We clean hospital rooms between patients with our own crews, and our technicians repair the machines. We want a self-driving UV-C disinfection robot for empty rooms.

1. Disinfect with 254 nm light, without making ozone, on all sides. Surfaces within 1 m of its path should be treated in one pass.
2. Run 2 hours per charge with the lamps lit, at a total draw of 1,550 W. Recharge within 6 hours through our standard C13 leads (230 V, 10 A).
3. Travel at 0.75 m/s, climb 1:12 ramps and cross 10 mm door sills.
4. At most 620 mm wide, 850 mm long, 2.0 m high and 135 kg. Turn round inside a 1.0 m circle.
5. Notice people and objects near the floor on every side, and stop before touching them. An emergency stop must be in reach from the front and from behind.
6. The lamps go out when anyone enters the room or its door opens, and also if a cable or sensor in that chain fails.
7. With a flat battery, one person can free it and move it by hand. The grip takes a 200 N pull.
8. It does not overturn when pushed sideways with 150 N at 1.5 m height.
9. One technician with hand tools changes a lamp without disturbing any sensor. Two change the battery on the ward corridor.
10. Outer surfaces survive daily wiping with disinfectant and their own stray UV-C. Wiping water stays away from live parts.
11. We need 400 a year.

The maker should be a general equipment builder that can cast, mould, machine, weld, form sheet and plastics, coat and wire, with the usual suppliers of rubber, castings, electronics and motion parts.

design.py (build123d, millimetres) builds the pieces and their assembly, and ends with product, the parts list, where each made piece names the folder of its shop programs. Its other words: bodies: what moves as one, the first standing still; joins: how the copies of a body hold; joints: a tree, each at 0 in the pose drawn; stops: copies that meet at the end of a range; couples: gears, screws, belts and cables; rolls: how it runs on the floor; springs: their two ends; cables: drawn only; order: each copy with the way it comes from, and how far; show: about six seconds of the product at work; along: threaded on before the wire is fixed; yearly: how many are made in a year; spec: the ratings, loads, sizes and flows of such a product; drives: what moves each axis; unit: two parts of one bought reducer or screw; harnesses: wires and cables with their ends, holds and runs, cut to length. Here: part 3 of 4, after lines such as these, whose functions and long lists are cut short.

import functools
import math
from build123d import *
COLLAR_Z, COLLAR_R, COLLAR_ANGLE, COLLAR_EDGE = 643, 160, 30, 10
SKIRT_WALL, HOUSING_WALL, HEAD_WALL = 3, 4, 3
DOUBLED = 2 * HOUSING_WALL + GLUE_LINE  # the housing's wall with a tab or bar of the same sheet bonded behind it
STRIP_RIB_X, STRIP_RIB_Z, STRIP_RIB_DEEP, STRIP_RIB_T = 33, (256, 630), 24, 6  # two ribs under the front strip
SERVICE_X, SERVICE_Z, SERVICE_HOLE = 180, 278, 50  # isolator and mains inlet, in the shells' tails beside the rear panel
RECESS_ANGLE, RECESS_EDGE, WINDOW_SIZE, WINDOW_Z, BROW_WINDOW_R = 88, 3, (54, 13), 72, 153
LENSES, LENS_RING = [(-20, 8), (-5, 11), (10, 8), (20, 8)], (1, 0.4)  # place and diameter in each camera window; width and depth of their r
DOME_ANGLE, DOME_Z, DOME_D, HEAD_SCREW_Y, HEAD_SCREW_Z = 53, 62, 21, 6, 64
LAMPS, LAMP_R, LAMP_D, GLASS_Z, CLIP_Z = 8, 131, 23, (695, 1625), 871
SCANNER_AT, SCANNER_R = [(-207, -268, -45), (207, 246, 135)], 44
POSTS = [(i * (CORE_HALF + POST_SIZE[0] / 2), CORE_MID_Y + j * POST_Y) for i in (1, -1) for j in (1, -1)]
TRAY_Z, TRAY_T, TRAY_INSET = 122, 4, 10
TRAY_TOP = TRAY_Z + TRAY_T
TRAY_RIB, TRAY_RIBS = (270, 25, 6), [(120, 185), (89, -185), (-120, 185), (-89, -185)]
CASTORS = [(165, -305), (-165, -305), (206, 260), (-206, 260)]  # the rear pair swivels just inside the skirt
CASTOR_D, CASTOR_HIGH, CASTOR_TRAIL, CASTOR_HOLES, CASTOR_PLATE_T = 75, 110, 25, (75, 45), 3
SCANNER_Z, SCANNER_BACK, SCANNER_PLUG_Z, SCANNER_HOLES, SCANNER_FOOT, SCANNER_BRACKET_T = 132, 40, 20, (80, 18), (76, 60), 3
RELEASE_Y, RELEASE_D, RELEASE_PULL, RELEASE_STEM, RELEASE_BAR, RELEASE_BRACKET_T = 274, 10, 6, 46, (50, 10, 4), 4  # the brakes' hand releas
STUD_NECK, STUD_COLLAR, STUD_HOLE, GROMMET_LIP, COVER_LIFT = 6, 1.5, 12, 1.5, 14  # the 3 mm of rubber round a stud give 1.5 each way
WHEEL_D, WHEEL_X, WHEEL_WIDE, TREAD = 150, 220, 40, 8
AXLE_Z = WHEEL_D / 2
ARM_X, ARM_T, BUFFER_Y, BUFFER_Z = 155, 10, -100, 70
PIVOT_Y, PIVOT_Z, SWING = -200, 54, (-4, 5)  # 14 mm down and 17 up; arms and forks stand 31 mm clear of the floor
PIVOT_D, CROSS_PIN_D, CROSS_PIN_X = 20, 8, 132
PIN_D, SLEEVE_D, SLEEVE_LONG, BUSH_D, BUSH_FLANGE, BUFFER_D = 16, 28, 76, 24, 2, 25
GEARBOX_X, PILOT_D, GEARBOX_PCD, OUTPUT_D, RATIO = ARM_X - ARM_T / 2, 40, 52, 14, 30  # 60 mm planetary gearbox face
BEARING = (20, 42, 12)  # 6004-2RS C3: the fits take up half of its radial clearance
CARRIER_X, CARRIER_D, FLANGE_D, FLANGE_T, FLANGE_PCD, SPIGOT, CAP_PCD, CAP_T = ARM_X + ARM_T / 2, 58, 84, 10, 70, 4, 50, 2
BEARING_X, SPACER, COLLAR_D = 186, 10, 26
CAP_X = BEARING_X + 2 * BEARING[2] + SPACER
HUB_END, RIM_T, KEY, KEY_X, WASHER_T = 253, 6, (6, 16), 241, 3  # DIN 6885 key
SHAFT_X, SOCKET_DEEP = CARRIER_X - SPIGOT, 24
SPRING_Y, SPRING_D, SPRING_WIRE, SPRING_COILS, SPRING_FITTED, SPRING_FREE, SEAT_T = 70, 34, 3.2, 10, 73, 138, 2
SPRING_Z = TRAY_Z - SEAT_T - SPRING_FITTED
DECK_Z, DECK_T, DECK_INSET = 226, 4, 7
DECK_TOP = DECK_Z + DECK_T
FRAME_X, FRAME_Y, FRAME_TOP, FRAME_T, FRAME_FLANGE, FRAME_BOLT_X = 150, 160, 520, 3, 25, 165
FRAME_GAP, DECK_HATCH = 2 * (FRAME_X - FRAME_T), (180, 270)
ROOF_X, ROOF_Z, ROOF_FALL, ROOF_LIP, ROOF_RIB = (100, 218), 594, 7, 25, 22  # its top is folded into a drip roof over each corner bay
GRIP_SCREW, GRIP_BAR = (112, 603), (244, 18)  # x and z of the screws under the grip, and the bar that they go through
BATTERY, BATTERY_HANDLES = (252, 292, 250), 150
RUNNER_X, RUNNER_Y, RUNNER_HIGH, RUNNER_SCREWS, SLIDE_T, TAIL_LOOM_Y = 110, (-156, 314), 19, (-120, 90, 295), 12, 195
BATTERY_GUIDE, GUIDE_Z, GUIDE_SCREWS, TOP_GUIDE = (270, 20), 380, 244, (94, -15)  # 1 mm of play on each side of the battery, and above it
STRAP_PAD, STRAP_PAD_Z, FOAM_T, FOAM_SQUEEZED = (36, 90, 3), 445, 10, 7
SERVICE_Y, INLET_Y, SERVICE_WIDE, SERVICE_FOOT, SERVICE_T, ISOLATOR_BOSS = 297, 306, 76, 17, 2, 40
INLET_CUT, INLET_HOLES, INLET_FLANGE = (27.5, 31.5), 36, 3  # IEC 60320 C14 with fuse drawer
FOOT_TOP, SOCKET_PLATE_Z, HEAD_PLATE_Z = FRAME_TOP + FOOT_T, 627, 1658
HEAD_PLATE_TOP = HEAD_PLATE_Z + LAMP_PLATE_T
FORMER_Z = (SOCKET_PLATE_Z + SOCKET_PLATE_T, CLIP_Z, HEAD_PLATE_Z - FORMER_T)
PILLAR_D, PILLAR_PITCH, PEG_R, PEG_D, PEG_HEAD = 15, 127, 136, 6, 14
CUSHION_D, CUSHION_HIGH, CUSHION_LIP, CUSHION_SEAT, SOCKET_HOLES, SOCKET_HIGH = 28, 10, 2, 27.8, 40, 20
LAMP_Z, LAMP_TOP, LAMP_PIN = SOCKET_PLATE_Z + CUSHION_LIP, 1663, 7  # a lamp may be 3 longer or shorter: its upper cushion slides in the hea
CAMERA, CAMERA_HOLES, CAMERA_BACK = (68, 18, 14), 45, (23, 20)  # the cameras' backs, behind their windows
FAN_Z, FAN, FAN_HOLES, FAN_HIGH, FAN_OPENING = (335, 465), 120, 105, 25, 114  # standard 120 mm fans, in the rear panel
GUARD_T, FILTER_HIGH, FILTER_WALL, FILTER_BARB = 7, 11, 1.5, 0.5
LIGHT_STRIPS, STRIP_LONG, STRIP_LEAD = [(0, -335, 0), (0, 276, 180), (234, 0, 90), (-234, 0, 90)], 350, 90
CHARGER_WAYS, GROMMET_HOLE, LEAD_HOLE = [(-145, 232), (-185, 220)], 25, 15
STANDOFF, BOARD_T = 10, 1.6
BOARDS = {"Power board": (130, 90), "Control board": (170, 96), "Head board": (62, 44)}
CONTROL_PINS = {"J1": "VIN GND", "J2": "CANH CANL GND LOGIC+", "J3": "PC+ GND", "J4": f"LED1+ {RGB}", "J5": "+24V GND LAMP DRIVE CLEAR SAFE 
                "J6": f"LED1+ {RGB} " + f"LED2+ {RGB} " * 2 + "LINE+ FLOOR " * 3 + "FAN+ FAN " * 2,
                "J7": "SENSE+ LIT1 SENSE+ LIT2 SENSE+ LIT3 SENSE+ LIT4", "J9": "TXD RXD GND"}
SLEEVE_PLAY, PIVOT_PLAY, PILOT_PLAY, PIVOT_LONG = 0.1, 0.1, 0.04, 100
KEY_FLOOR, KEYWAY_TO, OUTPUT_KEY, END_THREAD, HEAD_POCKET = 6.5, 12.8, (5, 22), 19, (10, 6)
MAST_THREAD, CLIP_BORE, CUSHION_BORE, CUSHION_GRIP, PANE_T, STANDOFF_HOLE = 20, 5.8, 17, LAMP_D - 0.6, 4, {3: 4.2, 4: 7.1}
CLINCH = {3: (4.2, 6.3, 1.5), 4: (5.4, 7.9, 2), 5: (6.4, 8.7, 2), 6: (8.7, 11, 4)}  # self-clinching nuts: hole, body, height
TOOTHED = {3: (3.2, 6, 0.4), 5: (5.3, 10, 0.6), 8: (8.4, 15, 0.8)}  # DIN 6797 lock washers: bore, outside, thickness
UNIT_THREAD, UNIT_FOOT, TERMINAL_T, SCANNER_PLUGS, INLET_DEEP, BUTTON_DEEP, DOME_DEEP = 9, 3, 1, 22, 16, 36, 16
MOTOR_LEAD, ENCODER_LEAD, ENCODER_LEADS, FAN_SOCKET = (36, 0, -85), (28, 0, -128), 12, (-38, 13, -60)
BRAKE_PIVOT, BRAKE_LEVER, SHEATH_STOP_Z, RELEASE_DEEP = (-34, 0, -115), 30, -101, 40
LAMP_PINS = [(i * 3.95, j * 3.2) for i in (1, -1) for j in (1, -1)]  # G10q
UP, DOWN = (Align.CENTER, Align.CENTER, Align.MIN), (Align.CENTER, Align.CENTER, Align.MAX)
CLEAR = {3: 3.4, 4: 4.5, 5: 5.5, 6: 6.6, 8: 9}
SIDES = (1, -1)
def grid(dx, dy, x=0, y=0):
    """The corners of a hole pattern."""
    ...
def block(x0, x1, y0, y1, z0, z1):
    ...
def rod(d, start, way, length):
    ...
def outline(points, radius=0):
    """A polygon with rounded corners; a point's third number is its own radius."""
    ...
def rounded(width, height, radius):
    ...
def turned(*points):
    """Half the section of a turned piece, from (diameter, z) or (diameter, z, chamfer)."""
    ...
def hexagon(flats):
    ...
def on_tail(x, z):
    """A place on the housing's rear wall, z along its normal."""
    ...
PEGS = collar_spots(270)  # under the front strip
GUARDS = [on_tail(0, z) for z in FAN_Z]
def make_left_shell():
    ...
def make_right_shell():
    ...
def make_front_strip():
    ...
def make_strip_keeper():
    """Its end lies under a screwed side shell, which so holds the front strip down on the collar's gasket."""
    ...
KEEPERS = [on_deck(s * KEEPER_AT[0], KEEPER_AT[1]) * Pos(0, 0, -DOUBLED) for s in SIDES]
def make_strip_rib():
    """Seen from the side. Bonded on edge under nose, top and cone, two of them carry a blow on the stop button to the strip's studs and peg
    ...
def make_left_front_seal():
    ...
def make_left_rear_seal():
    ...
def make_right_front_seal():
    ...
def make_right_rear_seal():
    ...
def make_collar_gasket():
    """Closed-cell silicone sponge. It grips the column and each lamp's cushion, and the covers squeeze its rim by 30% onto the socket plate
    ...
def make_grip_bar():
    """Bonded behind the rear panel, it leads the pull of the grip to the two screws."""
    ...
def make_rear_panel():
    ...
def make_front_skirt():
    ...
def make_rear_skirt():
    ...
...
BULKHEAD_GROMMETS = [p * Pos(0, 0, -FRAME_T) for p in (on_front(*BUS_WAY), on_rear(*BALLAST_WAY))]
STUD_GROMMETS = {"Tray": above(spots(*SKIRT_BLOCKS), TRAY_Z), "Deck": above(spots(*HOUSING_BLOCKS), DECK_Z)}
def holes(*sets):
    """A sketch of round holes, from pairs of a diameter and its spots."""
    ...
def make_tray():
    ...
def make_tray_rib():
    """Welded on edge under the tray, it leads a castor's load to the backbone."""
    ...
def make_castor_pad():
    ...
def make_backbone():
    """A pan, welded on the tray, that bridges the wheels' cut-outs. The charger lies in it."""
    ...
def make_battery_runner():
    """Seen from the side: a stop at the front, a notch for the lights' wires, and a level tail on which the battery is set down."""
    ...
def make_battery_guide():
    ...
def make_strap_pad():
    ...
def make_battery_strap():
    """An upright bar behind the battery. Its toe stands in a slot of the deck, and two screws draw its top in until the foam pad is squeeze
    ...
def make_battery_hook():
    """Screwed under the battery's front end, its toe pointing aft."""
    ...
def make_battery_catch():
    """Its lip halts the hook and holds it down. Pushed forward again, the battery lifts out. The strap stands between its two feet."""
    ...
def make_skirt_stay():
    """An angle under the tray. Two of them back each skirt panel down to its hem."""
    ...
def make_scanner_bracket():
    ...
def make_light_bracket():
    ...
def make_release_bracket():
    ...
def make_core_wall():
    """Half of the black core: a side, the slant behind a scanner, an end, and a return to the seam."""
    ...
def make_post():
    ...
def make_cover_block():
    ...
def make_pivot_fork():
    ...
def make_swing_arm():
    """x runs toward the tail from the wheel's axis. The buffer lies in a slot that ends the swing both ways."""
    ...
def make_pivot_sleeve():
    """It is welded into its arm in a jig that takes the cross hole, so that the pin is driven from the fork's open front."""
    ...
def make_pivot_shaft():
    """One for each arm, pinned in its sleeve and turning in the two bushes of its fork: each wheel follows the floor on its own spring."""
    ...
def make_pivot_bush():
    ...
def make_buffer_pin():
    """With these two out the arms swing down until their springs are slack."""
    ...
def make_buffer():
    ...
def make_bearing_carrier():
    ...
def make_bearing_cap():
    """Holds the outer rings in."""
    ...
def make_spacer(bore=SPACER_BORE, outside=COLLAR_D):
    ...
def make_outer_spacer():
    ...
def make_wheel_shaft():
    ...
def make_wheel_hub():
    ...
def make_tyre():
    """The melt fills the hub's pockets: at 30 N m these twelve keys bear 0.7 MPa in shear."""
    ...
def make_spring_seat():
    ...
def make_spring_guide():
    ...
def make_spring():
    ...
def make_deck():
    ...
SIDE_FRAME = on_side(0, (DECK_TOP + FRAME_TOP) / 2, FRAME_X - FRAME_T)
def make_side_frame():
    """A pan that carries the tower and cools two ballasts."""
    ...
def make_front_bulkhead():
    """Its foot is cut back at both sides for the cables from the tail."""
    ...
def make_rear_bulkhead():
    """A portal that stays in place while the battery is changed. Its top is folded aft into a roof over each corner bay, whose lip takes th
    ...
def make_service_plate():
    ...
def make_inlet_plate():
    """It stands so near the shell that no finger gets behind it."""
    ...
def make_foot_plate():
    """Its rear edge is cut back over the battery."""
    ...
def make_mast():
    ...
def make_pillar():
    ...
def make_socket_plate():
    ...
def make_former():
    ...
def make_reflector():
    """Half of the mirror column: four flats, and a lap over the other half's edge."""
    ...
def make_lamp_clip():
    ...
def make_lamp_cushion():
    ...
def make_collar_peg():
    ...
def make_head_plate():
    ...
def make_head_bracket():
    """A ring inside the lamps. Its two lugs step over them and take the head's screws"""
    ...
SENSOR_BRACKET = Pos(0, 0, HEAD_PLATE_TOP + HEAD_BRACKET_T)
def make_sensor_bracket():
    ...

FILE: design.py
def make_camera_window():
    with BuildPart() as pane:
        with BuildSketch():
            SlotOverall(WINDOW_SIZE[0] - 0.15, WINDOW_SIZE[1] - 0.15)
        extrude(amount=-PANE_T)
        with BuildSketch():
            add(holes(*[(d, [(x, 0)]) for x, d in LENSES]))
            add(holes(*[(d - 2 * LENS_RING[0], [(x, 0)]) for x, d in LENSES]), mode=Mode.SUBTRACT)
        extrude(amount=-LENS_RING[1], mode=Mode.SUBTRACT)
    return pane.part


# ---------------------------------------------------------------- circuit boards

def bare_board(name):
    with BuildPart() as board:
        extrude(rounded(*BOARDS[name], 3), BOARD_T)
        extrude(holes((3.2, BOARD_HOLES[name])), BOARD_T, mode=Mode.SUBTRACT)
    return board.part


def make_power_board():
    return bare_board("Power board")


def make_control_board():
    return bare_board("Control board")


def make_head_board():
    return bare_board("Head board")


# ---------------------------------------------------------------- bought parts

@functools.cache
def make_standard(name):
    kind, size = name.split()
    d, long = [*map(float, size.lstrip("M").split("x")), 0][:2]
    with BuildPart() as part:
        if kind == "ISO4762":
            head, key = {3: (5.5, 2.5), 4: (7, 3), 5: (8.5, 4), 6: (10, 5), 8: (13, 6)}[d]
            revolve(turned((0, -long), (d, -long, 0.4), (d, 0), (head, 0), (head, d, 0.1 * d), (0, d)), Axis.Z)
            extrude(Plane.XY.offset(d) * hexagon(key), -0.55 * d, mode=Mode.SUBTRACT)
        elif kind == "ISO7380":
            head, key = {3: (5.7, 2), 4: (7.6, 2.5), 5: (9.5, 3), 6: (10.5, 4)}[d]
            revolve(turned((0, -long), (d, -long, 0.4), (d, 0), (head, 0), (head, 0.1 * d), (0.8 * head, 0.35 * d), (1.25 * key, 0.55 * d), (0, 0.55 * d)),
                    Axis.Z)
            extrude(Plane.XY.offset(0.55 * d) * hexagon(key), -0.35 * d, mode=Mode.SUBTRACT)
        elif kind == "TAPPING":
            revolve(turned((0, -long), (0.2 * d, -long), (d, 0.8 * d - long), (d, 0), (5.5, 0), (5.5, 1.4), (3.6, 2.4), (0, 2.4)), Axis.Z)
            for angle in (0, 90):
                extrude(Pos(0, 0, 2.4) * Rot(0, 0, angle) * rounded(3, 0.7, 0), -1.4, mode=Mode.SUBTRACT)
        elif kind == "CLINCH":
            shank, body, high = CLINCH[d]
            revolve(turned((d, -0.9), (shank, -0.9), (shank, 0), (body, 0), (body, high), (d, high)), Axis.Z)
        elif kind == "STUD":
            Cylinder(d / 2, long, align=UP)
        elif kind == "STANDOFF":
            revolve(turned((d, 0), (STANDOFF_HOLE[d], 0), (STANDOFF_HOLE[d], long), (d, long)), Axis.Z)
        elif kind == "INSERT":
            revolve(turned((d, -long), (d + 1, -long), (d + 1, 0), (d, 0)), Axis.Z)
        elif kind == "ISO4032":
            extrude(hexagon(8), 4.7)
            Hole(d / 2)
        elif kind == "ISO4035":
            extrude(hexagon(16), 5)
            Hole(d / 2)
        elif kind == "BALLSTUD":
            neck, head = STUD_COLLAR + DECK_T + 2 * GROMMET_LIP, STUD_NECK + 1.4
            revolve(turned((0, -long), (d, -long, 0.4), (d, 0), (STUD_NECK, 0), (STUD_NECK, neck), (head, neck + 0.7), (head, neck + 1.7), (4, neck + 4),
                           (0, neck + 4)), Axis.Z)
            extrude(hexagon(10), STUD_COLLAR)
        elif kind == "ISO10511":
            extrude(hexagon(5.5), 2.4)
            Cylinder(2.5, 4, align=UP)
            Hole(d / 2)
        elif kind == "DIN6797":
            bore, outside, thick = TOOTHED[d]
            revolve(turned((bore, 0), (outside, 0), (outside, thick), (bore, thick)), Axis.Z)
        elif kind == "DIN6799":
            revolve(turned((d, 0), (23, 0), (23, 1.3), (d, 1.3)), Axis.Z)
            add(block(0, 12, -5.1, 5.1, 0, 2), mode=Mode.SUBTRACT)
    return part.part


def make_ring(bore, outside, z0, z1):
    with BuildPart() as ring:
        revolve(turned((bore, z0), (outside, z0), (outside, z1), (bore, z1)), Axis.Z)
    return ring.part


def make_grommet(hole, bore, outside, sheet=DECK_T):
    low, high = -GROMMET_LIP, sheet + GROMMET_LIP
    with BuildPart() as grommet:
        revolve(turned((bore, low, 0.5), (outside, low, 1), (outside, 0), (hole, 0), (hole, sheet), (outside, sheet), (outside, high, 1), (bore, high, 0.5)),
                Axis.Z)
    return grommet.part


def make_blank(plug):
    """A silicone plug with a lid, which fills a spare socket."""
    with BuildPart() as blank:
        add(socket_pocket(plug))
        extrude(rounded(PLUGS[plug][0] + 4, PLUGS[plug][1] + 4, 2), 3)
    return blank.part


def make_cross_pin():
    """Its slit is not drawn"""
    half = SLEEVE_D / 2
    with BuildPart() as pin:
        revolve(turned((5, -half), (CROSS_PIN_D, -half, 0.8), (CROSS_PIN_D, half, 0.8), (5, half)), Axis.Z)
    return pin.part


def make_key():
    with BuildPart() as key:
        with BuildSketch(Plane.YZ.offset(KEY_FLOOR)):
            SlotOverall(KEY[1], KEY[0], rotation=90)
        extrude(amount=KEY[0])
    return key.part


def make_castor_plate():
    with BuildPart() as plate:
        with BuildSketch(Plane.XY.offset(CASTOR_HIGH)):
            RectangleRounded(CASTOR_HOLES[0] + 20, CASTOR_HOLES[1] + 20, 8)
            add(holes((CLEAR[8], grid(*CASTOR_HOLES))), mode=Mode.SUBTRACT)
        extrude(amount=-CASTOR_PLATE_T)
        revolve(turned((0, CASTOR_HIGH), (58, CASTOR_HIGH), (58, 95), (12, 95), (12, 84.9), (24, 84.9), (24, 82), (0, 82)), Axis.Z)  # ball race and king pin
    return plate.part


def make_castor_fork():
    axis = (CASTOR_TRAIL, CASTOR_D / 2)
    with BuildPart() as fork:
        extrude(Plane.YZ * outline([(-22, 86), (axis[0] - 8, axis[1] - 10, 6), (axis[0] + 12, axis[1] - 10, 6), (22, 86)]), 17, both=True)
        Box(27, 120, 85, align=UP, mode=Mode.SUBTRACT)
        revolve(turned((0, 85), (58, 85, 3), (58, 94.95), (0, 94.95)), Axis.Z)
        add(rod(12.1, (0, 0, 80), Z, 20), mode=Mode.SUBTRACT)
        add(rod(8, (-20, *axis), X, 40))
    return fork.part


def make_castor_wheel():
    with BuildPart() as wheel:
        Cylinder(CASTOR_D / 2, 25)
        fillet(wheel.edges().filter_by(GeomType.CIRCLE), 6)
        Cylinder(10, 26.8)
        Hole(4.04)
    return wheel.part


def make_gearbox():
    with BuildPart() as case:
        extrude(rounded(60, 60, 6), -8)
        revolve(turned((0, -55), (60, -55), (60, -4), (PILOT_D - PILOT_PLAY, -4), (PILOT_D - PILOT_PLAY, 3, 0.5), (0, 3)), Axis.Z)
        revolve(turned((0, -55), (8.1, -55), (8.1, -50), (38, -50), (38, -34.1), (46, -34.1), (46, -20), (OUTPUT_D + 0.05, -20), (OUTPUT_D + 0.05, 3), (0, 3)),
                Axis.Z, mode=Mode.SUBTRACT)
        extrude(holes((5, circle_of(GEARBOX_PCD, 45))), -10, mode=Mode.SUBTRACT)
    return case.part


def make_gearbox_output():
    with BuildPart() as output:
        revolve(turned((0, -24), (12.4, -24), (12.4, -34), (44, -34), (44, -20.1), (OUTPUT_D - 0.02, -20.1), (OUTPUT_D - 0.02, 28, 0.5), (0, 28)), Axis.Z)
        with BuildSketch(Plane.YZ), Locations((0, 17)):
            SlotOverall(18, OUTPUT_KEY[0] - 0.02, rotation=90)
        extrude(amount=OUTPUT_D / 2 + 2)
    return output.part


def make_motor_stator():
    with BuildPart() as stator:
        revolve(turned((8.1, -100), (60, -100, 1.5), (60, -55, 1), (8.1, -55), (8.1, -60), (35, -60), (35, -95), (8.1, -95)), Axis.Z)
        add(rod(12, (25, 0, MOTOR_LEAD[2]), X, MOTOR_LEAD[0] - 25))
    return stator.part


def make_motor_rotor():
    """Sun gear, magnets, brake disc and encoder disc on one shaft."""
    with BuildPart() as rotor:
        for d, z0, z1 in ((8, -130, -40), (12, -49, -24.2), (34, -94.9, -60.1), (44, -108, -104), (30, -129, -127)):
            add(rod(d, (0, 0, z0), Z, z1 - z0))
    return rotor.part

def make_motor_brake():
    with BuildPart() as brake:
        revolve(turned((10, -122), (56, -122, 1), (56, -100), (46, -100), (46, -108.3), (10, -108.3)), Axis.Z)
        x, _, z = BRAKE_PIVOT
        add([block(-26, x - 4, s * 4.1, s * 7, z - 4, z + 4) for s in SIDES] + [rod(3, (x, -7, z), Y, 14)])  # the release lever's hinge
        add(block(-26, x - BRAKE_LEVER - 6, -6, 6, SHEATH_STOP_Z - 3, SHEATH_STOP_Z))  # stop for the Bowden cable's sheath
        extrude(holes((2, [(x - BRAKE_LEVER, 0)])), z, mode=Mode.SUBTRACT)
    return brake.part


def make_brake_lever():
    x, _, z = BRAKE_PIVOT
    with BuildPart() as lever:
        add([block(x, x - BRAKE_LEVER - 4, -4, 4, z - 1.5, z + 1.5), rod(7, (x, -4, z), Y, 8)])
        add([rod(3.1, (x, -4, z), Y, 8), rod(2, (x - BRAKE_LEVER, 0, z - 2), Z, 4)], mode=Mode.SUBTRACT)
    return lever.part


def make_release_barrel():
    with BuildPart() as barrel:
        revolve(turned((6, -RELEASE_DEEP), (RELEASE_D, -RELEASE_DEEP, 0.5), (RELEASE_D, 0), (16, 0), (16, 8, 1), (6.1, 8), (6.1, -14), (8.1, -14),
                       (8.1, -18 - RELEASE_PULL), (6, -18 - RELEASE_PULL)), Axis.Z)
    return barrel.part


def make_release_handle():
    """Pulled, it frees both brakes without power, and a quarter turn locks it there; the turn is not drawn"""
    with BuildPart() as handle:
        revolve(turned((0, -18 - RELEASE_PULL), (8, -18 - RELEASE_PULL), (8, -14 - RELEASE_PULL), (6, -14 - RELEASE_PULL), (6, RELEASE_STEM),
                       (0, RELEASE_STEM)), Axis.Z)
        extrude(Plane.XY.offset(RELEASE_STEM) * rounded(*RELEASE_BAR), 8)
        fillet(handle.edges().group_by(Axis.Z)[-1], 2)
    return handle.part


def make_motor_encoder():
    with BuildPart() as encoder:
        revolve(turned((0, -134), (44, -134, 1), (44, -122), (34, -122), (34, -131), (0, -131)), Axis.Z)
        add([rod(8, (18, s * ENCODER_LEADS / 2, ENCODER_LEAD[2]), X, ENCODER_LEAD[0] - 18) for s in SIDES])  # a lead for each of its two read heads
    return encoder.part


def socket_pocket(plug):
    """What a socket's mouth takes out below z = 0, round the tongue that carries its contacts."""
    w, h, deep = PLUGS[plug]
    return block(-w / 2, w / 2, -h / 2, h / 2, -deep, 0).cut(block(1.5 - w / 2, w / 2 - 1.5, -0.5, 0.5, -deep, -1))


def socket_pockets(size, ports):
    return [port_place(size, *port[:3]) * socket_pocket(port[3]) for port in ports.values()]


def make_unit(name):
    size, pattern, fins, _, ports = UNITS[name]
    with BuildPart() as unit:
        Box(*size, align=UP)
        fillet(unit.edges().filter_by(Axis.Z), 2)
        if fins:
            with Locations((0, 0, size[2])), GridLocations((size[0] - 20) / fins, 0, fins, 1):
                Box(9, size[1] - 30, 6, align=DOWN, mode=Mode.SUBTRACT)
        if name == "Isolator":  # screwed on behind its panel; the handle ends behind the skin, and is drawn fixed
            Cylinder(ISOLATOR_BOSS / 2, 4, align=DOWN)
            Box(32, 8, 15.5, align=DOWN)
            extrude(holes((4, grid(*pattern))), UNIT_THREAD, mode=Mode.SUBTRACT)
        else:
            extrude(rounded(*[max(pitch + 10, 16) for pitch in pattern], 2), UNIT_FOOT)
            with Locations(*above(grid(*pattern), UNIT_FOOT)):  # room for the screws' heads and the key
                Box(11, 11, size[2], align=UP, mode=Mode.SUBTRACT)
            extrude(holes((CLEAR[4], grid(*pattern))), UNIT_FOOT, mode=Mode.SUBTRACT)
        if name == "Inverter":  # it stands on a rail at each end
            Box(size[0], pattern[1] - 20, UNIT_FOOT + 1, align=UP, mode=Mode.SUBTRACT)
        if name == "Door receiver":  # its aerial
            add(rod(9, (-18, -12, size[2]), Z, 70))
        if name == "Computer":  # its Wi-Fi aerials
            add([rod(9, (x, -30, size[2]), Z, 80) for x in (-70, 75)])
        add(socket_pockets(size, ports), mode=Mode.SUBTRACT)
    return unit.part


def make_battery():
    with BuildPart() as pack:
        Box(*BATTERY, align=UP)
        fillet(pack.edges().filter_by(Axis.Z), 6)
        with Locations(*above(grid(0, BATTERY_HANDLES), BATTERY[2]), port_place(BATTERY, "+y", 0, 60)):  # sunk handles: two to carry it, a low one to pull it out
            Box(110, 46, 26, align=DOWN, mode=Mode.SUBTRACT)
            Box(110, 10, 6, align=DOWN)
        extrude(holes((5, HOOK_HOLES)), UNIT_THREAD, mode=Mode.SUBTRACT)
        add(socket_pockets(BATTERY, BATTERY_PORTS), mode=Mode.SUBTRACT)
    return pack.part


def make_scanner():
    back = Plane.XZ.offset(-SCANNER_BACK)
    with BuildPart() as scanner:
        extrude(outline([(-52, SCANNER_BACK, 2), (-52, -52, 51), (52, -52, 51), (52, SCANNER_BACK, 2)]), 37.5)
        revolve(turned((0, 37.5), (2 * SCANNER_R, 37.5), (2 * SCANNER_R, 48, 2), (72, 48), (86, 72), (2 * SCANNER_R, 72), (2 * SCANNER_R, 80, 2), (0, 80)),
                Axis.Z)
        extrude(back * holes((5, grid(*SCANNER_HOLES, 0, SCANNER_PLUG_Z)), (12, grid(SCANNER_PLUGS, 0, 0, SCANNER_PLUG_Z))), UNIT_THREAD, mode=Mode.SUBTRACT)
        extrude(back * holes((8, grid(SCANNER_PLUGS, 0, 0, SCANNER_PLUG_Z))), UNIT_THREAD)
    return scanner.part


def fan_frame():
    with BuildSketch(mode=Mode.PRIVATE) as frame:
        RectangleRounded(FAN, FAN, 6)
        add(holes((FAN - 4, [(0, 0)]), (CLEAR[4], grid(FAN_HOLES, FAN_HOLES))), mode=Mode.SUBTRACT)
    return frame.sketch


def make_fan_guard():
    """Outside the rear panel. It takes the fan's screws, and the filter snaps over its rim."""
    with BuildPart() as guard:
        extrude(rounded(FAN - 2, FAN - 2, 5), GUARD_T)
        extrude(Plane.XY.offset(GUARD_T) * rounded(FAN, FAN, 6), 2 - GUARD_T)
        extrude(holes((FAN_OPENING, [(0, 0)]), (4, grid(FAN_HOLES, FAN_HOLES))), GUARD_T, mode=Mode.SUBTRACT)
        with Locations((0, 0, GUARD_T)), GridLocations(9, 0, 11, 1):
            Box(1.5, FAN - 2, 3, align=DOWN)
    return guard.part


def make_fan_filter():
    """A louvred lid with a fine mesh, which is pulled off by hand and rinsed. The mesh is not drawn"""
    inside, outside, face = FAN + 0.2, FAN + 0.2 + 2 * FILTER_WALL, FILTER_HIGH - GUARD_T
    with BuildPart() as lid:
        extrude(Plane.XY.offset(FILTER_HIGH) * rounded(outside, outside, 7), 0.5 - FILTER_HIGH)
        extrude(rounded(inside, inside, 6), GUARD_T, mode=Mode.SUBTRACT)
        extrude(rounded(FAN - 10, FAN - 10, 4), FILTER_HIGH, mode=Mode.SUBTRACT)
        with Locations((0, 0, GUARD_T + face / 2)), GridLocations(0, 8, 1, 13):
            Box(FAN - 8, 4, 1, rotation=(45, 0, 0))
        barb = [(inside / 2, 0.5), (inside / 2, 2), (FAN / 2 - FILTER_BARB, 2), (FAN / 2 - FILTER_BARB, 1.5)]
        for turn in TURNS:
            extrude(turn * (Plane.XZ * outline(barb)), 15, both=True)
    return lid.part


def make_fan():
    """Its rotor is drawn as one with its frame"""
    with BuildPart() as fan:
        extrude(fan_frame(), FAN_HIGH)
        with Locations((0, 0, FAN_HIGH)):
            Cylinder(22, FAN_HIGH - 2, align=DOWN)
            Box(FAN - 2, 5, 2, align=DOWN)
            Box(5, FAN - 2, 2, align=DOWN)
        with Locations((0, 0, 12)), PolarLocations(37, 7):
            Box(36, 24, 1.5, rotation=(40, 0, 0))
        with Locations(on_side(*FAN_SOCKET)):
            Box(*PLUGS["JST XH 2"], align=UP, mode=Mode.SUBTRACT)
    return fan.part


def make_light_strip():
    with BuildPart() as strip:
        extrude(Plane.YZ * outline([(-6, 0), (-6, -6, 4), (6, -6, 4), (6, 0)]), STRIP_LONG / 2, both=True)
        add(Pos(STRIP_LEAD, 0) * socket_pocket("JST XH 4"), mode=Mode.SUBTRACT)
    return strip.part


def make_floor_light():
    """Its lens, the lower half of its face, looks 11 degrees down at the floor 180 away."""
    with BuildPart() as light:
        extrude(Plane.XZ * outline([(0, -10), (18, -10), (20, 0), (20, 10), (0, 10)], 1), 15, both=True)
        extrude(Plane.YZ * holes((3, grid(20, 0))), UNIT_THREAD, mode=Mode.SUBTRACT)
        with Locations(on_side(x=0)):
            Box(*PLUGS["JST XH 2"], align=UP, mode=Mode.SUBTRACT)
    return light.part


def make_mains_inlet():
    face = Plane.XY.offset(-SERVICE_T - INLET_FLANGE)
    with BuildPart() as inlet:
        with BuildSketch(face):
            RectangleRounded(31, 34, 2)
            SlotOverall(INLET_HOLES + 8, 12)
            add(holes((CLEAR[3], grid(INLET_HOLES, 0))), mode=Mode.SUBTRACT)
        extrude(amount=INLET_FLANGE)
        extrude(face * rounded(INLET_CUT[0] - 0.5, INLET_CUT[1] - 0.5, 2), INLET_DEEP - face.origin.Z)
        extrude(face * Pos(0, 5) * rounded(24.5, 16.5, 2), 17, mode=Mode.SUBTRACT)
        with Locations(*above([(-7, 7), (0, 3), (7, 7)], 17, face.location)):
            Box(2, 4, 14, align=DOWN)
        extrude(face * Pos(0, -10) * rounded(22, 8, 1), 0.5, mode=Mode.SUBTRACT)  # fuse drawer
    return inlet.part


def make_stop_switch():
    with BuildPart() as switch:
        revolve(turned((0, -BUTTON_DEEP), (22, -BUTTON_DEEP, 1), (22, 0), (42, 0), (42, 5, 1), (38, 5), (34, 3), (24, 3), (22, 12), (12.1, 12), (12.1, 0),
                       (16.1, 0), (16.1, -7), (0, -7)), Axis.Z)
        with Locations((0, 0, -BUTTON_DEEP)):
            Box(*PLUGS["JST XH 4"], align=UP, mode=Mode.SUBTRACT)
    return switch.part


def make_stop_mushroom():
    with BuildPart() as knob:
        revolve(Plane.XZ * outline([(0, -3), (8, -3), (8, 0), (6, 0), (6, 16), (14.5, 16, 1), (13.5, 31, 4), (0, 32)]), Axis.Z)
    return knob.part


def make_flat_button():
    """Its plunger is drawn as one with its barrel"""
    with BuildPart() as button:
        revolve(turned((0, -BUTTON_DEEP), (22, -BUTTON_DEEP, 1), (22, 0), (26, 0), (26, 2, 1), (18, 2), (18, 1), (17, 1), (17, 2), (0, 2)), Axis.Z)
        with Locations((0, 0, -BUTTON_DEEP)):
            Box(*PLUGS["JST XH 2"], align=UP, mode=Mode.SUBTRACT)
    return button.part


def make_lamp_foot():
    """Ceramic cap with four pins, G10q."""
    with BuildPart() as cap:
        revolve(turned((0, 0), (LAMP_D, 0, 0.5), (LAMP_D, GLASS_Z[0] - LAMP_Z), (0, GLASS_Z[0] - LAMP_Z)), Axis.Z)
        Cylinder(3, GLASS_Z[0] - LAMP_Z + 22, align=UP)  # electrode stem
        extrude(holes((2.35, LAMP_PINS)), -LAMP_PIN)
    return cap.part


def make_lamp_cap():
    with BuildPart() as cap:
        revolve(turned((0, -30), (6, -30), (6, 0), (LAMP_D, 0), (LAMP_D, LAMP_TOP - GLASS_Z[1], 0.5), (0, LAMP_TOP - GLASS_Z[1])), Axis.Z)
    return cap.part


def make_lamp_socket():
    with BuildPart() as socket:
        with BuildSketch():
            SlotOverall(SOCKET_HOLES + 10, 14, rotation=90)
            Circle(CUSHION_D / 2 + 1.5)
            add(holes((CLEAR[3], grid(0, SOCKET_HOLES))), mode=Mode.SUBTRACT)
        extrude(amount=-4)
        Cylinder(11, SOCKET_HIGH, align=DOWN)
        Cylinder(CUSHION_BORE / 2 - 0.2, CUSHION_LIP, align=UP)  # the lamp stands on this nose, and the cushion's lip seals round it
        extrude(holes((2.4, LAMP_PINS)), LAMP_PIN, both=True, mode=Mode.SUBTRACT)
    return socket.part


def make_camera():
    with BuildPart() as camera:
        extrude(rounded(*CAMERA[:2], 3), CAMERA[2])
        extrude(Plane.XY.offset(CAMERA[2]) * holes((8, [(x, 0) for x, _ in LENSES])), -1, mode=Mode.SUBTRACT)
        extrude(holes((3, grid(CAMERA_HOLES, 0))), UNIT_THREAD, mode=Mode.SUBTRACT)
        add(CAMERA_PORT * socket_pocket("USB-C"), mode=Mode.SUBTRACT)
    return camera.part


def make_motion_sensor():
    r = DOME_D / 2 - 0.05
    with BuildPart() as sensor:
        revolve(Plane.XZ * outline([(0, -DOME_DEEP), (r, -DOME_DEEP), (r, 0.7), (r + 1.5, 0.7), (r + 1.5, 1.7), (8.5, 1.7), (7.5, 8, 6), (0, 8)]), Axis.Z)
        with Locations((0, 0, -DOME_DEEP)):
            Box(*PLUGS["JST PH 4"], align=UP, mode=Mode.SUBTRACT)
    return sensor.part


def make_panel_nut():
    with BuildPart() as nut:
        extrude(hexagon(27), 5)
        Hole(11)
    return nut.part


# ---------------------------------------------------------------- assembly

def copies(piece, places):
    return [place * piece for place in places]


def fitted(standard):
    return copies(make_standard(standard), [p for kind, places in FASTENERS.values() if kind == standard for p in places])


def on_axles(piece, *xs, y=0, z=AXLE_Z):
    return copies(piece, [axle(side, x, y, z) for side in SIDES for x in xs])


def unit_copies(name):
    return copies(make_unit(name), UNITS[name][3])


def blanks(name):
    places, plugs = zip(*[socket_of(*spare) for spare in SPARE_PORTS[name]])
    return copies(make_blank(plugs[0]), places)


if __name__ == "__main__":
    springs = grid(2 * ARM_X, 0, 0, SPRING_Y)
    assembly = Compound(children=[
        Pos(0, 0, TRAY_Z) * make_tray(),  # Tray-1
        *copies(make_tray_rib(), [on_side(y, TRAY_Z, x) for x, y in TRAY_RIBS]),  # Tray rib
        *copies(make_castor_pad(), above(CASTORS, CASTOR_HIGH)),  # Castor pad
        Pos(0, 0, TRAY_TOP) * make_backbone(),  # Backbone-1
        *copies(make_castor_plate(), above(CASTORS, 0)),  # Castor plate
        *copies(make_castor_fork(), above(CASTORS, 0)),  # Castor fork
        *copies(make_castor_wheel(), [Pos(x, y + CASTOR_TRAIL, CASTOR_D / 2) * OUTWARD for x, y in CASTORS]),  # Castor wheel
        *copies(make_pivot_fork(), FORKS),  # Pivot fork
        *copies(make_swing_arm(), [on_side(0, AXLE_Z, s * ARM_X) for s in SIDES]),  # Swing arm
        *on_axles(make_pivot_sleeve(), ARM_X - SLEEVE_LONG / 2, y=PIVOT_Y, z=PIVOT_Z),  # Pivot sleeve
        *copies(make_pivot_bush(), BUSHES),  # Pivot bush
        *on_axles(make_pivot_shaft(), ARM_X, y=PIVOT_Y, z=PIVOT_Z),  # Pivot shaft
        *copies(make_cross_pin(), CROSS_PINS),  # Cross pin
        *copies(make_buffer_pin(), PINS),  # Buffer pin
        *on_axles(make_buffer(), ARM_X, y=BUFFER_Y, z=BUFFER_Z),  # Buffer
        *on_axles(make_gearbox(), GEARBOX_X),  # Gearbox
        *on_axles(make_gearbox_output(), GEARBOX_X),  # Gearbox output
        *on_axles(make_motor_stator(), GEARBOX_X),  # Motor stator
        *on_axles(make_motor_rotor(), GEARBOX_X),  # Motor rotor
        *on_axles(make_motor_brake(), GEARBOX_X),  # Motor brake
        *on_axles(make_brake_lever(), GEARBOX_X),  # Brake lever
        RELEASE_BRACKET * make_release_bracket(),  # Release bracket-1
        RELEASE * make_release_barrel(),  # Release barrel-1
        RELEASE * make_release_handle(),  # Release handle-1
        *on_axles(make_motor_encoder(), GEARBOX_X),  # Motor encoder
        *on_axles(make_bearing_carrier(), CARRIER_X),  # Bearing carrier
        *on_axles(make_ring(27.2, BEARING[1], 0, BEARING[2]), BEARING_X, CAP_X - BEARING[2]),  # Bearing outer ring
        *on_axles(make_ring(BEARING[0], 27, 0, BEARING[2]), BEARING_X, CAP_X - BEARING[2]),  # Bearing inner ring
        *on_axles(make_spacer(), BEARING_X + BEARING[2], CAP_X),  # Spacer
        *on_axles(make_outer_spacer(), BEARING_X + BEARING[2]),  # Outer spacer
        *on_axles(make_bearing_cap(), CAP_X),  # Bearing cap
        *on_axles(make_wheel_shaft(), SHAFT_X),  # Wheel shaft
        *on_axles(make_key(), KEY_X),  # Key
        *on_axles(make_wheel_hub(), WHEEL_X),  # Wheel hub
        *on_axles(make_tyre(), WHEEL_X),  # Tyre
        *on_axles(make_ring(CLEAR[8], 28, 0, WASHER_T), HUB_END),  # Wheel washer
        *copies(make_spring_seat(), above(springs, SPRING_Z - SEAT_T)),  # Spring seat
        *copies(make_spring(), above(springs, SPRING_Z)),  # Spring
        *copies(make_spring_guide(), below(springs, TRAY_Z)),  # Spring guide
        *copies(make_light_bracket(), LIGHT_BRACKETS),  # Light bracket
        *copies(make_floor_light(), LIGHT_BRACKETS),  # Floor light
        *copies(make_scanner_bracket(), SCANNERS),  # Scanner bracket
        *copies(make_scanner(), SCANNERS),  # Scanner
        *copies(make_battery_runner(), [on_side(0, DECK_TOP, s * RUNNER_X) for s in SIDES]),  # Battery runner
        *copies(make_battery_guide(), [turn * Pos(FRAME_GAP / 2, 0, GUIDE_Z) * Rot(0, 0, 90) for turn in TURNS] + TOP_GUIDES),  # Battery guide
        BATTERY_PLACE * make_battery(),  # Battery-1
        BATTERY_PLACE * make_battery_hook(),  # Battery hook-1
        Pos(0, 0, DECK_TOP) * make_battery_catch(),  # Battery catch-1
        on_rear() * make_battery_strap(),  # Battery strap-1
        on_rear(0, STRAP_PAD_Z) * Pos(0, 0, -FOAM_T) * make_strap_pad(),  # Strap pad-1
        *copies(make_skirt_stay(), STAYS),  # Skirt stay
        *copies(make_core_wall(), CORES),  # Core wall
        *copies(make_post(), [Pos(x, y, TRAY_TOP) * TURNS[x < 0] for x, y in POSTS]),  # Post
        Pos(0, 0, DECK_Z) * make_deck(),  # Deck-1
        *copies(make_grommet(GROMMET_HOLE, GROMMET_HOLE - 4, GROMMET_HOLE + 4), sum(GROMMETS.values(), [])),  # Grommet
        *copies(make_grommet(STUD_HOLE, STUD_NECK, STUD_HOLE + 2.4), sum(STUD_GROMMETS.values(), [])),  # Stud grommet
        *copies(make_light_strip(), STRIPS),  # Light strip
        *copies(make_fan_guard(), GUARDS),  # Fan guard
        *copies(make_fan_filter(), GUARDS),  # Fan filter
        *copies(make_fan(), FAN_PLACES),  # Fan
        *copies(make_side_frame(), [turn * SIDE_FRAME for turn in TURNS]),  # Side frame
        on_front() * make_front_bulkhead(),  # Front bulkhead-1
        on_rear() * make_rear_bulkhead(),  # Rear bulkhead-1
        *copies(make_grommet(GROMMET_HOLE, GROMMET_HOLE - 4, GROMMET_HOLE + 4, FRAME_T), BULKHEAD_GROMMETS),  # Bulkhead grommet
        ISOLATOR * make_service_plate(),  # Service plate-1
        INLET * make_inlet_plate(),  # Inlet plate-1
        INLET * make_mains_inlet(),  # Mains inlet-1
        *unit_copies("Motor drive"),  # Motor drive
        *unit_copies("Drive contactor"),  # Drive contactor
        *unit_copies("Converter"),  # Converter
        *unit_copies("Safety controller"),  # Safety controller
        *unit_copies("Inverter"),  # Inverter
        *unit_copies("Lamp contactor"),  # Lamp contactor
        *unit_copies("Terminal block"),  # Terminal block
        *unit_copies("Ballast"),  # Ballast
        *unit_copies("Charger"),  # Charger
        *unit_copies("Computer"),  # Computer
        *unit_copies("Isolator"),  # Isolator
        *unit_copies("Shunt regulator"),  # Shunt regulator
        *unit_copies("Door receiver"),  # Door receiver
        *blanks("Mains blank"),  # Mains blank
        *blanks("Bus blank"),  # Bus blank
        BOARD_PLACES["Power board"] * make_power_board(),  # Power board-1
        BOARD_PLACES["Control board"] * make_control_board(),  # Control board-1
        BOARD_PLACES["Head board"] * make_head_board(),  # Head board-1
        Pos(0, 0, FRAME_TOP) * make_foot_plate(),  # Foot plate-1
        Pos(0, 0, FOOT_TOP) * make_mast(),  # Mast-1
        *copies(make_pillar(), above(grid(PILLAR_PITCH, PILLAR_PITCH), FOOT_TOP)),  # Pillar
        Pos(0, 0, SOCKET_PLATE_Z) * make_socket_plate(),  # Socket plate-1
        *copies(make_lamp_socket(), radial(LAMP_R, SOCKET_PLATE_Z)),  # Lamp socket
        *copies(make_former(), [Pos(0, 0, z) for z in FORMER_Z]),  # Former
        *copies(make_reflector(), [Pos(0, 0, FORMER_Z[0]) * turn for turn in TURNS]),  # Reflector
        Pos(0, 0, FORMER_Z[0]) * make_collar_gasket(),  # Collar gasket-1
        *copies(make_lamp_clip(), radial(LAMP_R, CLIP_Z)),  # Lamp clip
        *copies(make_lamp_cushion(), radial(LAMP_R, SOCKET_PLATE_Z) + [p * FLIP for p in radial(LAMP_R, LAMP_TOP + CUSHION_LIP)]),  # Lamp cushion
        *copies(make_lamp_foot(), radial(LAMP_R, LAMP_Z)),  # Lamp foot
        *copies(make_ring(LAMP_D - 2.5, LAMP_D, 0, GLASS_Z[1] - GLASS_Z[0]), radial(LAMP_R, GLASS_Z[0])),  # Lamp tube
        *copies(make_lamp_cap(), radial(LAMP_R, GLASS_Z[1])),  # Lamp cap
        Pos(0, 0, HEAD_PLATE_Z) * make_head_plate(),  # Head plate-1
        Pos(0, 0, HEAD_PLATE_TOP) * make_head_bracket(),  # Head bracket-1
        SENSOR_BRACKET * make_sensor_bracket(),  # Sensor bracket-1
        *copies(make_camera(), CAMERAS),  # Camera
        HEAD * make_head_front(),  # Head front-1
        HEAD * TURNS[1] * make_head_rear(),  # Head rear-1
        *copies(make_camera_window(), [p * Pos(0, 0, -sunk) for p, sunk in zip(WINDOWS, (1.5, 0))]),  # Camera window
        *copies(make_motion_sensor(), DOMES),  # Motion sensor
        Location() * make_left_shell(),  # Left shell-1
        Location() * make_right_shell(),  # Right shell-1
        Location() * make_front_strip(),  # Front strip-1
        *copies(make_strip_keeper(), KEEPERS),  # Strip keeper
        *copies(make_strip_rib(), [on_side(x=s * STRIP_RIB_X) for s in SIDES]),  # Strip rib
        Location() * make_left_front_seal(),  # Left front seal-1
        Location() * make_right_front_seal(),  # Right front seal-1
        Location() * make_left_rear_seal(),  # Left rear seal-1
        Location() * make_right_rear_seal(),  # Right rear seal-1
        on_tail(0, GRIP_SCREW[1]) * Pos(0, 0, -DOUBLED) * make_grip_bar(),  # Grip bar-1
        Location() * make_rear_panel(),  # Rear panel-1
        Location() * make_front_skirt(),  # Front skirt-1
        Location() * make_rear_skirt(),  # Rear skirt-1
        Location() * make_left_skirt(),  # Left skirt-1
        Location() * make_right_skirt(),  # Right skirt-1
        *copies(make_cover_block(), sum(BLOCKS.values(), [])),  # Cover block

        *copies(make_collar_peg(), below(PEGS, COLLAR_Z - HOUSING_WALL)),  # Collar peg
        *copies(make_stop_switch(), STOPS),  # Stop switch
        *copies(make_stop_mushroom(), STOPS),  # Stop mushroom
        *copies(make_flat_button(), BUTTONS),  # Flat button
        *copies(make_panel_nut(), [p * Pos(0, 0, -HOUSING_WALL - 0.08) * FLIP for p in STOPS + BUTTONS]),  # Panel nut
        *fitted("CLINCH M3"),  # Clinch nut M3
        *fitted("CLINCH M4"),  # Clinch nut M4
        *fitted("CLINCH M5"),  # Clinch nut M5
        *fitted("CLINCH M6"),  # Clinch nut M6
        *fitted("DIN6797 M3"),  # Lock washer M3
        *fitted("DIN6797 M5"),  # Lock washer M5
        *fitted("DIN6797 M8"),  # Lock washer M8
        *fitted("DIN6799 12"),  # E-clip 12
        *fitted("INSERT M5x8"),  # Insert M5x8
        *fitted("ISO10511 M3"),  # Lock nut M3
        *fitted("ISO4032 M5"),  # Nut M5
        *fitted("ISO4035 M10"),  # Thin nut M10
        *fitted("BALLSTUD M5x7"),  # Ball stud M5x7
        *fitted("ISO4762 M3x14"),  # Cap screw M3x14
        *fitted("ISO4762 M4x6"),  # Cap screw M4x6
        *fitted("ISO4762 M4x35"),  # Cap screw M4x35
        *fitted("ISO4762 M5x16"),  # Cap screw M5x16
        *fitted("ISO4762 M5x20"),  # Cap screw M5x20
        *fitted("ISO4762 M6x16"),  # Cap screw M6x16
        *fitted("ISO4762 M6x20"),  # Cap screw M6x20
        *fitted("ISO4762 M8x14"),  # Cap screw M8x14
        *fitted("ISO4762 M8x20"),  # Cap screw M8x20
        *fitted("ISO4762 M8x25"),  # Cap screw M8x25
        *fitted("ISO7380 M3x6"),  # Button screw M3x6
        *fitted("ISO7380 M3x8"),  # Button screw M3x8
        *fitted("ISO7380 M3x10"),  # Button screw M3x10
        *fitted("ISO7380 M4x6"),  # Button screw M4x6
        *fitted("ISO7380 M4x8"),  # Button screw M4x8
        *fitted("ISO7380 M4x10"),  # Button screw M4x10
        *fitted("ISO7380 M4x12"),  # Button screw M4x12
        *fitted("ISO7380 M4x16"),  # Button screw M4x16
        *fitted("ISO7380 M5x10"),  # Button screw M5x10
        *fitted("ISO7380 M5x16"),  # Button screw M5x16
        *fitted("ISO7380 M6x10"),  # Button screw M6x10
        *fitted("ISO7380 M6x12"),  # Button screw M6x12
        *fitted("ISO7380 M6x16"),  # Button screw M6x16
        *fitted("STANDOFF M3x10"),  # Standoff M3x10
        *fitted("STANDOFF M4x12"),  # Standoff M4x12
        *fitted("STUD M5x12"),  # Earth stud M5x12
        *fitted("STUD M5x16"),  # Earth stud M5x16
        *fitted("TAPPING 2.9x6.5"),  # Tapping screw 2.9x6.5
    ])


# ---------------------------------------------------------------- wiring
# 51.2 V, 36 A near empty: battery (BMS, 50 A fuse) > isolator > inverter (40 A fuse) and power board (25 A fuse). Its return, PGND, meets the 24 V
#   side's GND nowhere: the converter, the drives' logic and the battery's CAN are isolated.
# 58 V, 14 A: charger > the battery's own charge port, so it charges with the isolator off and all else dead. Mains, 4.1 A: fused inlet > charger.
# DRIVE+, 9 A: power board F2 > drive contactor > BUS+ > two motor drives > each motor, and its encoder with Hall sensors. 1 kohm across the contact
#   keeps the drives' capacitors charged, so that it closes on a few volts. The shunt regulator lives on BUS+ itself: when the dead robot is pushed at
#   over 1.15 m/s it holds the motors' voltage at 59 V, up to 5.9 A, which is a push of 300 N.
# 24 V, 5 A: power board F1 > converter > control board > safety controller (F1), computer (F2), drives' logic (F3), lamp watch (F4), the board's own logic
#   (F5), and a fast 0.75 A fuse each for two pairs of strips, the floor lights and the fans (F6 to F9), which opens before track, switch or rail suffers.
#   The safety controller feeds the scanners, motion sensors, door receiver, speed heads, contactor coils and brakes. The two depth cameras take 5 V from
#   the computer's USB.
# 230 V, 6 A: inverter > two lamp contactors in series > terminal block > four ballasts > eight lamps. Each ballast closes LITn while both its lamps burn.
# Earth: inlet > its own stud on the deck > charger. Tray and foot plate are bonded to the deck, and the socket plate to the foot plate, each by a wire
#   between studs of its own.
# Speed: each encoder's second read head tells the safety controller that wheel's speed and direction. From the two it picks the scanners' fields (A1 A2
#   B1 B2): 0.4 m ahead at 0.75 m/s, 0.2 m ahead or behind at 0.3 m/s, which is the limit in reverse, and the swept circle in a turn. A field covers only
#   the side toward which the robot moves, and up to 0.1 m/s it shrinks to 30 mm, so the robot can creep away from what has stopped it.
# A stop button, a scanner, overspeed or mains on the charger makes the safety controller take away STO1, STO2, the contactor's coil and BRAKE+, the
#   brakes' only supply. A drive whose brake is freed by hand (FREED) gives no torque.
# The lamps burn only while the stops are out, LAMP pulses, and DOOR1 and DOOR2 say that the room is shut: the door receiver drops them when the sender
#   on a door is moved, fewer doors report shut than its remote is set to, the remote's stop is pressed or the radio link is lost. At a standstill all four motion sensors must also hold their own EMPTYn at
#   24 V and answer the TEST pulses. They are muted only while the speed heads show travel, and for 2 s after; the scanners' fields then put the lamps
#   out too. A cut wire, a pulled plug, a dead sensor or a hung processor puts them out. No contactor closes unless its MIRROR contact has shown it open.

COLOURS = {"red": "+48V +24V +5V VIN PC+ CONV+ CHG+ DRIVE+ BUS+ LOGIC+ SENSE+ PIR+ LED1+ LED2+ LINE+ FAN+", "black": "GND PGND CHG-",
           "brown": "L U TOP1 EMPTY1 WATCH A2 SIN-", "blue": "N BLUE TOP2 EMPTY2 B2 COS-", "green-yellow": "PE",
           "yellow": "CANH TXD STOP1 FAN A A1 SIN+ STO1 TEST1 DOOR1", "green": "CANL RXD GREEN B B1 COS+ TEST2",
           "orange": "RED STOP2 LAMP Z STO2 EMPTY3 DOOR2", "violet": "FLOOR DRIVE BACK1 HALL1 FREED", "grey": "V CLEAR FOOT1 HALL2 MIRROR MIRROR1 MIRROR2",
           "pink": "SAFE BRAKE BRAKE+ OSSD1"}
LOOSE = {"inlet fork": ((-SERVICE_X, INLET_Y - 50, SERVICE_Z), Y), "fan fork": ((-125, 275, 285), Z), "panel fork": ((-90, 228, 574), X),
         "watch fork": ((-55, -146, 534), X), "scanner fork": ((70, -212, 272), (1, 0.4, 0)),
         **{f"lamp fork {n}": ((i * 155, j * 65, 550), X) for n, (i, j) in enumerate(((1, 1), (1, -1), (-1, -1), (-1, 1)), 1)}}
TAPED = {"roof": ("Rear bulkhead", (-150, 228, ROOF_Z - 9.5), X)}  # under the drip roof, which has no tie holes
LABEL, TAIL = {"keyed": "printed label"}, "@inlet plate"
ON_DECK, AT_TAIL, AT_BATTERY = {"after": "@deck"}, {"after": TAIL}, {"after": "@strap"}
CUT_LENGTHS = {
    "Battery lead": [120], "Inverter feed": [84], "Board feed": [82, 99, 85, 85, 140, 100], "Mains lead": [23, 110, 285], "Charge lead": [430],
    "Charge interlock": [185], "Tray bond": [155], "Tower bond": [105, 130, 125], "Socket bond": [160], "Shunt lead": [95], "Door lead": [90],
    "Precharge lead": [85], "Converter feed": [100], "Drive feed": [100], "Left drive feed": [90], "Right drive feed": [85], "Logic feed": [105],
    "Right drive bus": [130], "Left drive bus": [90], "Battery bus": [250, 140, 185, 185], "Computer lead": [190], "Serial lead": [220], "Safety link": [70],
    "Drive safety": [60, 105, 130, 115, 120], "Lamp watch": [80, 70, 130, 95, 85, 145, 165, 165, 165, 165], "Nose lights": [125, 145, 80, 80, 100],
    "Tail lights": [150, 150, 145, 105, 100, 110, 105, 100, 80, 70, 330, 145, 115, 205, 160, 285, 275, 120], "Front stop": [270],
    "Rear controls": [125, 115, 65, 170, 150, 215, 65, 135, 145, 165, 200, 95], "Front scanner": [150], "Front scanner data": [200],
    "Rear scanner": [95, 103, 103, 220, 190, 105, 63], "Lamp feed 1": [85, 130, 140], "Lamp feed 2": [42], "Lamp feed 3": [125],
    "Left ballasts": [220, 145, 175], "Right ballasts": [230], "Left ballast loop": [105], "Right ballast loop": [105],
    "Head": [240, 110, 1315, 190, 210, 215, 115, 195], "Motor 1": [315, 35], "Encoder 1": [370], "Speed 1": [450, 195], "Motor 2": [315, 35],
    "Encoder 2": [370], "Speed 2": [485], "Lamps 1": [90, 100, 95, 135], "Lamps 2": [90, 100, 100], "Lamps 3": [90, 100, 95, 135], "Lamps 4": [90, 100, 100],
    "Motion sensor 1": [190], "Motion sensor 2": [190], "Motion sensor 3": [150], "Motion sensor 4": [150],
}


def colour(net):
    return next((name for name, nets in COLOURS.items() if net in nets.split()), "white")


def end(copy, place, by, **more):
    return {"on": copy, "by": by, "at": place.position, "out": place.z_axis.direction, "row": place.x_axis.direction, **more}


def port(unit, name, n=1, **more):
    place, by = socket_of(unit, name, n)
    return end(f"{unit}-{n}", place, by, **({"pitch": 7} if by == "ferrule" else LABEL), **more)


def header(board, ref):
    return {"board": f"{board} board-1", "ref": ref, **LABEL}


def earth(plate, n, out, **more):
    _, points, head, face = EARTHS[plate]
    return {"on": fasteners((plate, "studs"))[n - 1], "by": "ring M5", "at": (*points[n - 1], face), "out": out, "row": (0, 0, 1 if face > head else -1), **more}


def wires(nets, size, amps, a="a", b="b", first=1):
    return [[net, f"{a}.{first + k}", f"{b}.{k + 1}", f"{size} {colour(net)}", amps] for k, net in enumerate(nets.split())]


def cable(kind, nets, amps, a="a", b="b"):
    return {"kind": kind, "from": a, "to": b, "cores": [[net, str(k), str(k), colour(net), amps] for k, net in enumerate(nets.split(), 1)]}


def harness(name, after, ends, runs, leads=(), cables=(), cover=None):
    """Each run lists its ends, ties and points; the cut lengths go between them."""
    lengths, stations = iter(CUT_LENGTHS.get(name, [0] * 40)), {s for run in runs for s in run if isinstance(s, str)}
    holds = {**{s: {"tie": f"{on}-1", "at": at, "along": along} for s, (on, at, along) in TIES.items() if s in stations},
             **{s: {"by": "tape", "on": f"{on}-1", "at": at, "along": along} for s, (on, at, along) in TAPED.items() if s in stations},
             **{s: {"at": at, "along": along} for s, (at, along) in LOOSE.items() if s in stations}}
    runs = [[item for s in run[:-1] for item in ([s, next(lengths)] if isinstance(s, str) else [s])] + run[-1:] for run in runs]
    return {"name": name, "after": after, "ends": ends, "holds": holds, "runs": [{"via": run, "cover": cover} if cover else run for run in runs],
            "wires": list(leads), "cables": list(cables)}


def lead(name, after, a, way, b, content, cover=None):
    """A harness with two ends."""
    return harness(name, after, {"a": a, "b": b}, [["a", *way, "b"]], *(([], [content]) if isinstance(content, dict) else (content, [])), cover)


def button_end(copy, place, pins):
    return end(copy, place * Pos(0, 0, -BUTTON_DEEP) * FLIP, f"JST XH {pins}")


def strip_end(n):
    return end(f"Light strip-{n}", STRIPS[n - 1] * Pos(STRIP_LEAD, 0, 0), "JST XH 4")


def fan_end(n):
    return end(f"Fan-{n}", FAN_PLACES[n - 1] * on_side(*FAN_SOCKET) * FLIP, "JST XH 2")


def scanner_end(n, side, by):
    return end(f"Scanner-{n}", SCANNERS[n - 1] * Pos(side * SCANNER_PLUGS / 2, SCANNER_BACK, SCANNER_PLUG_Z) * Rot(-90, 0, 0), by)


CAN, STOP_LOOP, MAINS, SCAN = CONTROL_PINS["J2"], "STOP1 BACK1 STOP2 BACK2", "L N PE", "+24V GND OSSD1 OSSD2 A1 A2 B1 B2"
ETHERNET = {"kind": "Cat6 slim cable", "d": 4}
NOTCHES = [(s * RUNNER_X, TAIL_LOOM_Y, DECK_TOP + 10) for s in SIDES]
HARNESSES = [
    lead("Battery lead", TAIL, port("Battery", "power", **AT_BATTERY), [(120, 212, 274)], port("Isolator", "in"), wires("PGND +48V", "AWG8 silicone", 36)),
    lead("Inverter feed", TAIL, port("Isolator", "inverter"), [(196, 202, 294)], port("Inverter", "in"), wires("PGND +48V", "AWG8 silicone", 31)),
    lead("Board feed", TAIL, port("Isolator", "feed"), ["feed 1", "feed 2", "feed 3", "feed 4", (212, -166, 250), "feed 5"], header("Power", "J1"),
         wires("PGND +48V", "AWG10 silicone", 12), "braid"),
    # The charger is plugged while it lies open on the tray; its leads go up through the deck's grommets.
    harness("Mains lead", "Charger-1", {"a": end("Mains inlet-1", INLET * Pos(0, 0, INLET_DEEP), "spade 4.8", pitch=8, **AT_TAIL),
                                        "b": port("Charger", "in"), "earth": earth("Deck", 1, (0, -1, 0), **ON_DECK)},
            [["a", "inlet fork"], ["inlet fork", (-208, 212, 258), "earth"], ["inlet fork", (-183, 223, 262), (-185, 220, 228), (-150, 190, 182), (-70, 165, 177), "b"]],
            wires("L N", "1 mm2", 4.1) + [["PE", "a.3", "earth.1", "1 mm2 green-yellow"], ["PE", "earth.1", "b.3", "1 mm2 green-yellow"]], cover="sleeve"),
    lead("Charge lead", "Charger-1", port("Charger", "out"), [(15, 175, 177), (-110, 218, 182), (-145, 232, 228), (-120, 230, 280), (-70, 215, 275)],
         port("Battery", "charge", **AT_BATTERY), wires("CHG- CHG+", "AWG14 silicone", 14)),
    lead("Charge interlock", "Charger-1", port("Charger", "inhibit"), [(-85, -168, 185), (-125, -188, 228)], port("Safety controller", "charger", **ON_DECK),
         wires("WATCH UNPLUGGED", "AWG22", 0.02), "twisted"),
    lead("Tray bond", "@core 2", earth("Tray", 1, (-0.7, 0.7, 0)), [(127, -189, 170), (126, -187, 235)], earth("Deck", 2, (-1, 0, 0), **ON_DECK),
         wires("PE", "1.5 mm2", 0)),
    lead("Tower bond", "@tower", earth("Deck", 3, (-0.5, -0.85, 0)), [(174, -136, 262), "bond 1", "bond 2", (186, -126, 515)],
         earth("Foot plate", 1, (0.9, -0.45, 0)), wires("PE", "1.5 mm2", 0)),
    lead("Socket bond", "@sockets", earth("Foot plate", 2, X), [(62, -85, 578)], earth("Socket plate", 1, X), wires("PE", "1.5 mm2", 0)),
    lead("Shunt lead", "@deck", port("Drive contactor", "shunt"), [(158, -256, 322)], port("Shunt regulator", "in"), wires("PGND BUS+", "AWG14 silicone", 6)),
    lead("Door lead", "@deck", port("Door receiver", "out"), [(-192, -262, 303)], port("Safety controller", "door"),
         wires("+24V GND DOOR1 DOOR2", "AWG22", 0.1), "twisted"),
    lead("Precharge lead", "@deck", header("Power", "J3"), [(142, -198, 412)], port("Drive contactor", "precharge"), wires("BUS+", "AWG14 silicone", 0.05, first=2)),
    lead("Converter feed", "@deck", header("Power", "J2"), [(90, -230, 432)], port("Converter", "in"), wires("PGND CONV+", "AWG18", 3)),
    lead("Drive feed", "@deck", header("Power", "J4"), [(160, -225, 412)], port("Drive contactor", "in"), wires("PGND DRIVE+", "AWG14 silicone", 9)),
    lead("Left drive feed", "@deck", port("Drive contactor", "out"), [(96, -195, 402)], port("Motor drive", "in"), wires("PGND BUS+", "AWG14 silicone", 9)),
    lead("Right drive feed", "@deck", port("Motor drive", "out"), [(0, -183, 406)], port("Motor drive", "in", 2), wires("PGND BUS+", "AWG14 silicone", 4.5)),
    lead("Logic feed", "@deck", port("Converter", "out"), [(-9, -226, 447)], header("Control", "J1"), wires(CONTROL_PINS["J1"], "AWG18", 5)),
    lead("Right drive bus", "@deck", header("Control", "J2"), [(-66, -230, 380)], port("Motor drive", "can in", 2), wires(CAN, "AWG22", 0.2), "twisted"),
    lead("Left drive bus", "@deck", port("Motor drive", "can out", 2), [(0, -232, 335)], port("Motor drive", "can in"), wires(CAN, "AWG22", 0.1), "twisted"),
    lead("Battery bus", TAIL, port("Motor drive", "can out"),
         [(45, -232, 305), (8, -200, 284), (0, -162, 280), (-25, -146, 284), "bus 1", (-132, -140, 275), "bus 2", "bus 3", (-123, 165, 236), (-115, 205, 268)],
         port("Battery", "can", **AT_BATTERY), wires(CAN, "AWG22", 0.1)[:3], "twisted"),
    lead("Computer lead", "@deck", header("Control", "J3"), [(-90, -265, 390)], port("Computer", "in"), wires(CONTROL_PINS["J3"], "AWG20", 1.5), "braid"),
    lead("Serial lead", "@deck", header("Control", "J9"), [(-72, -240, 455), (-52, -284, 375)], port("Computer", "com"),  # TIA-574 pins
         {"kind": "3x0.14 screened cable", "from": "a", "to": "b",
          "cores": [["TXD>RXD", "1", "2", colour("TXD"), 0.01], ["RXD>TXD", "2", "3", colour("RXD"), 0.01], ["GND", "3", "5", colour("GND"), 0.01]]}),
    lead("Safety link", "@deck", header("Control", "J5"), [(-145, -212, 408)], port("Safety controller", "link"), wires(CONTROL_PINS["J5"], "AWG22", 1.5)),
    harness("Drive safety", "@deck", {"a": port("Safety controller", "drives"), "contactor": port("Drive contactor", "coil"),
                                      **{f"drive {n}": port("Motor drive", "safety", n) for n in (1, 2)}},
            [["a", "coil 1", "coil 2", "contactor"], ["coil 2", (46, -192, 402), (48, -220, 380), "drive 1"],
             ["coil 1", (-52, -192, 402), (-48, -220, 380), "drive 2"]],
            wires("COIL GND WATCH MIRROR", "AWG22", 0.2, b="contactor")
            + [w for n in (1, 2) for w in wires("STO1 STO2 BRAKE+ GND", "AWG22", 0.3, b=f"drive {n}", first=1 + 4 * n)]),
    harness("Lamp watch", "@tower", {"a": header("Control", "J7"), **{f"ballast {n}": port("Ballast", "lit", n) for n in (1, 2, 3, 4)}},
            [["a", (-72, -186, 525), "watch fork", "watch 2", "watch 3", "left watch"], ["watch fork", "watch 1", "right watch"],
             *[[f"{hand} watch", (s * 218, s * y, 495), f"ballast {n}"]
               for n, (hand, s, y) in enumerate((("left", 1, 20), ("left", 1, -64), ("right", -1, 20), ("right", -1, -64)), 1)]],
            [w for n in (1, 2, 3, 4) for w in wires(f"SENSE+ LIT{n}", "AWG24", 0.01, b=f"ballast {n}", first=2 * n - 1)]),
    lead("Nose lights", "@deck", header("Control", "J4"), [(-104, -200, 400), "nose 1", (-95, -200, 250), "nose 2", "nose 3", "nose 4", (70, -322, 250)],
         strip_end(1), wires(CONTROL_PINS["J4"], "AWG22", 0.2)),
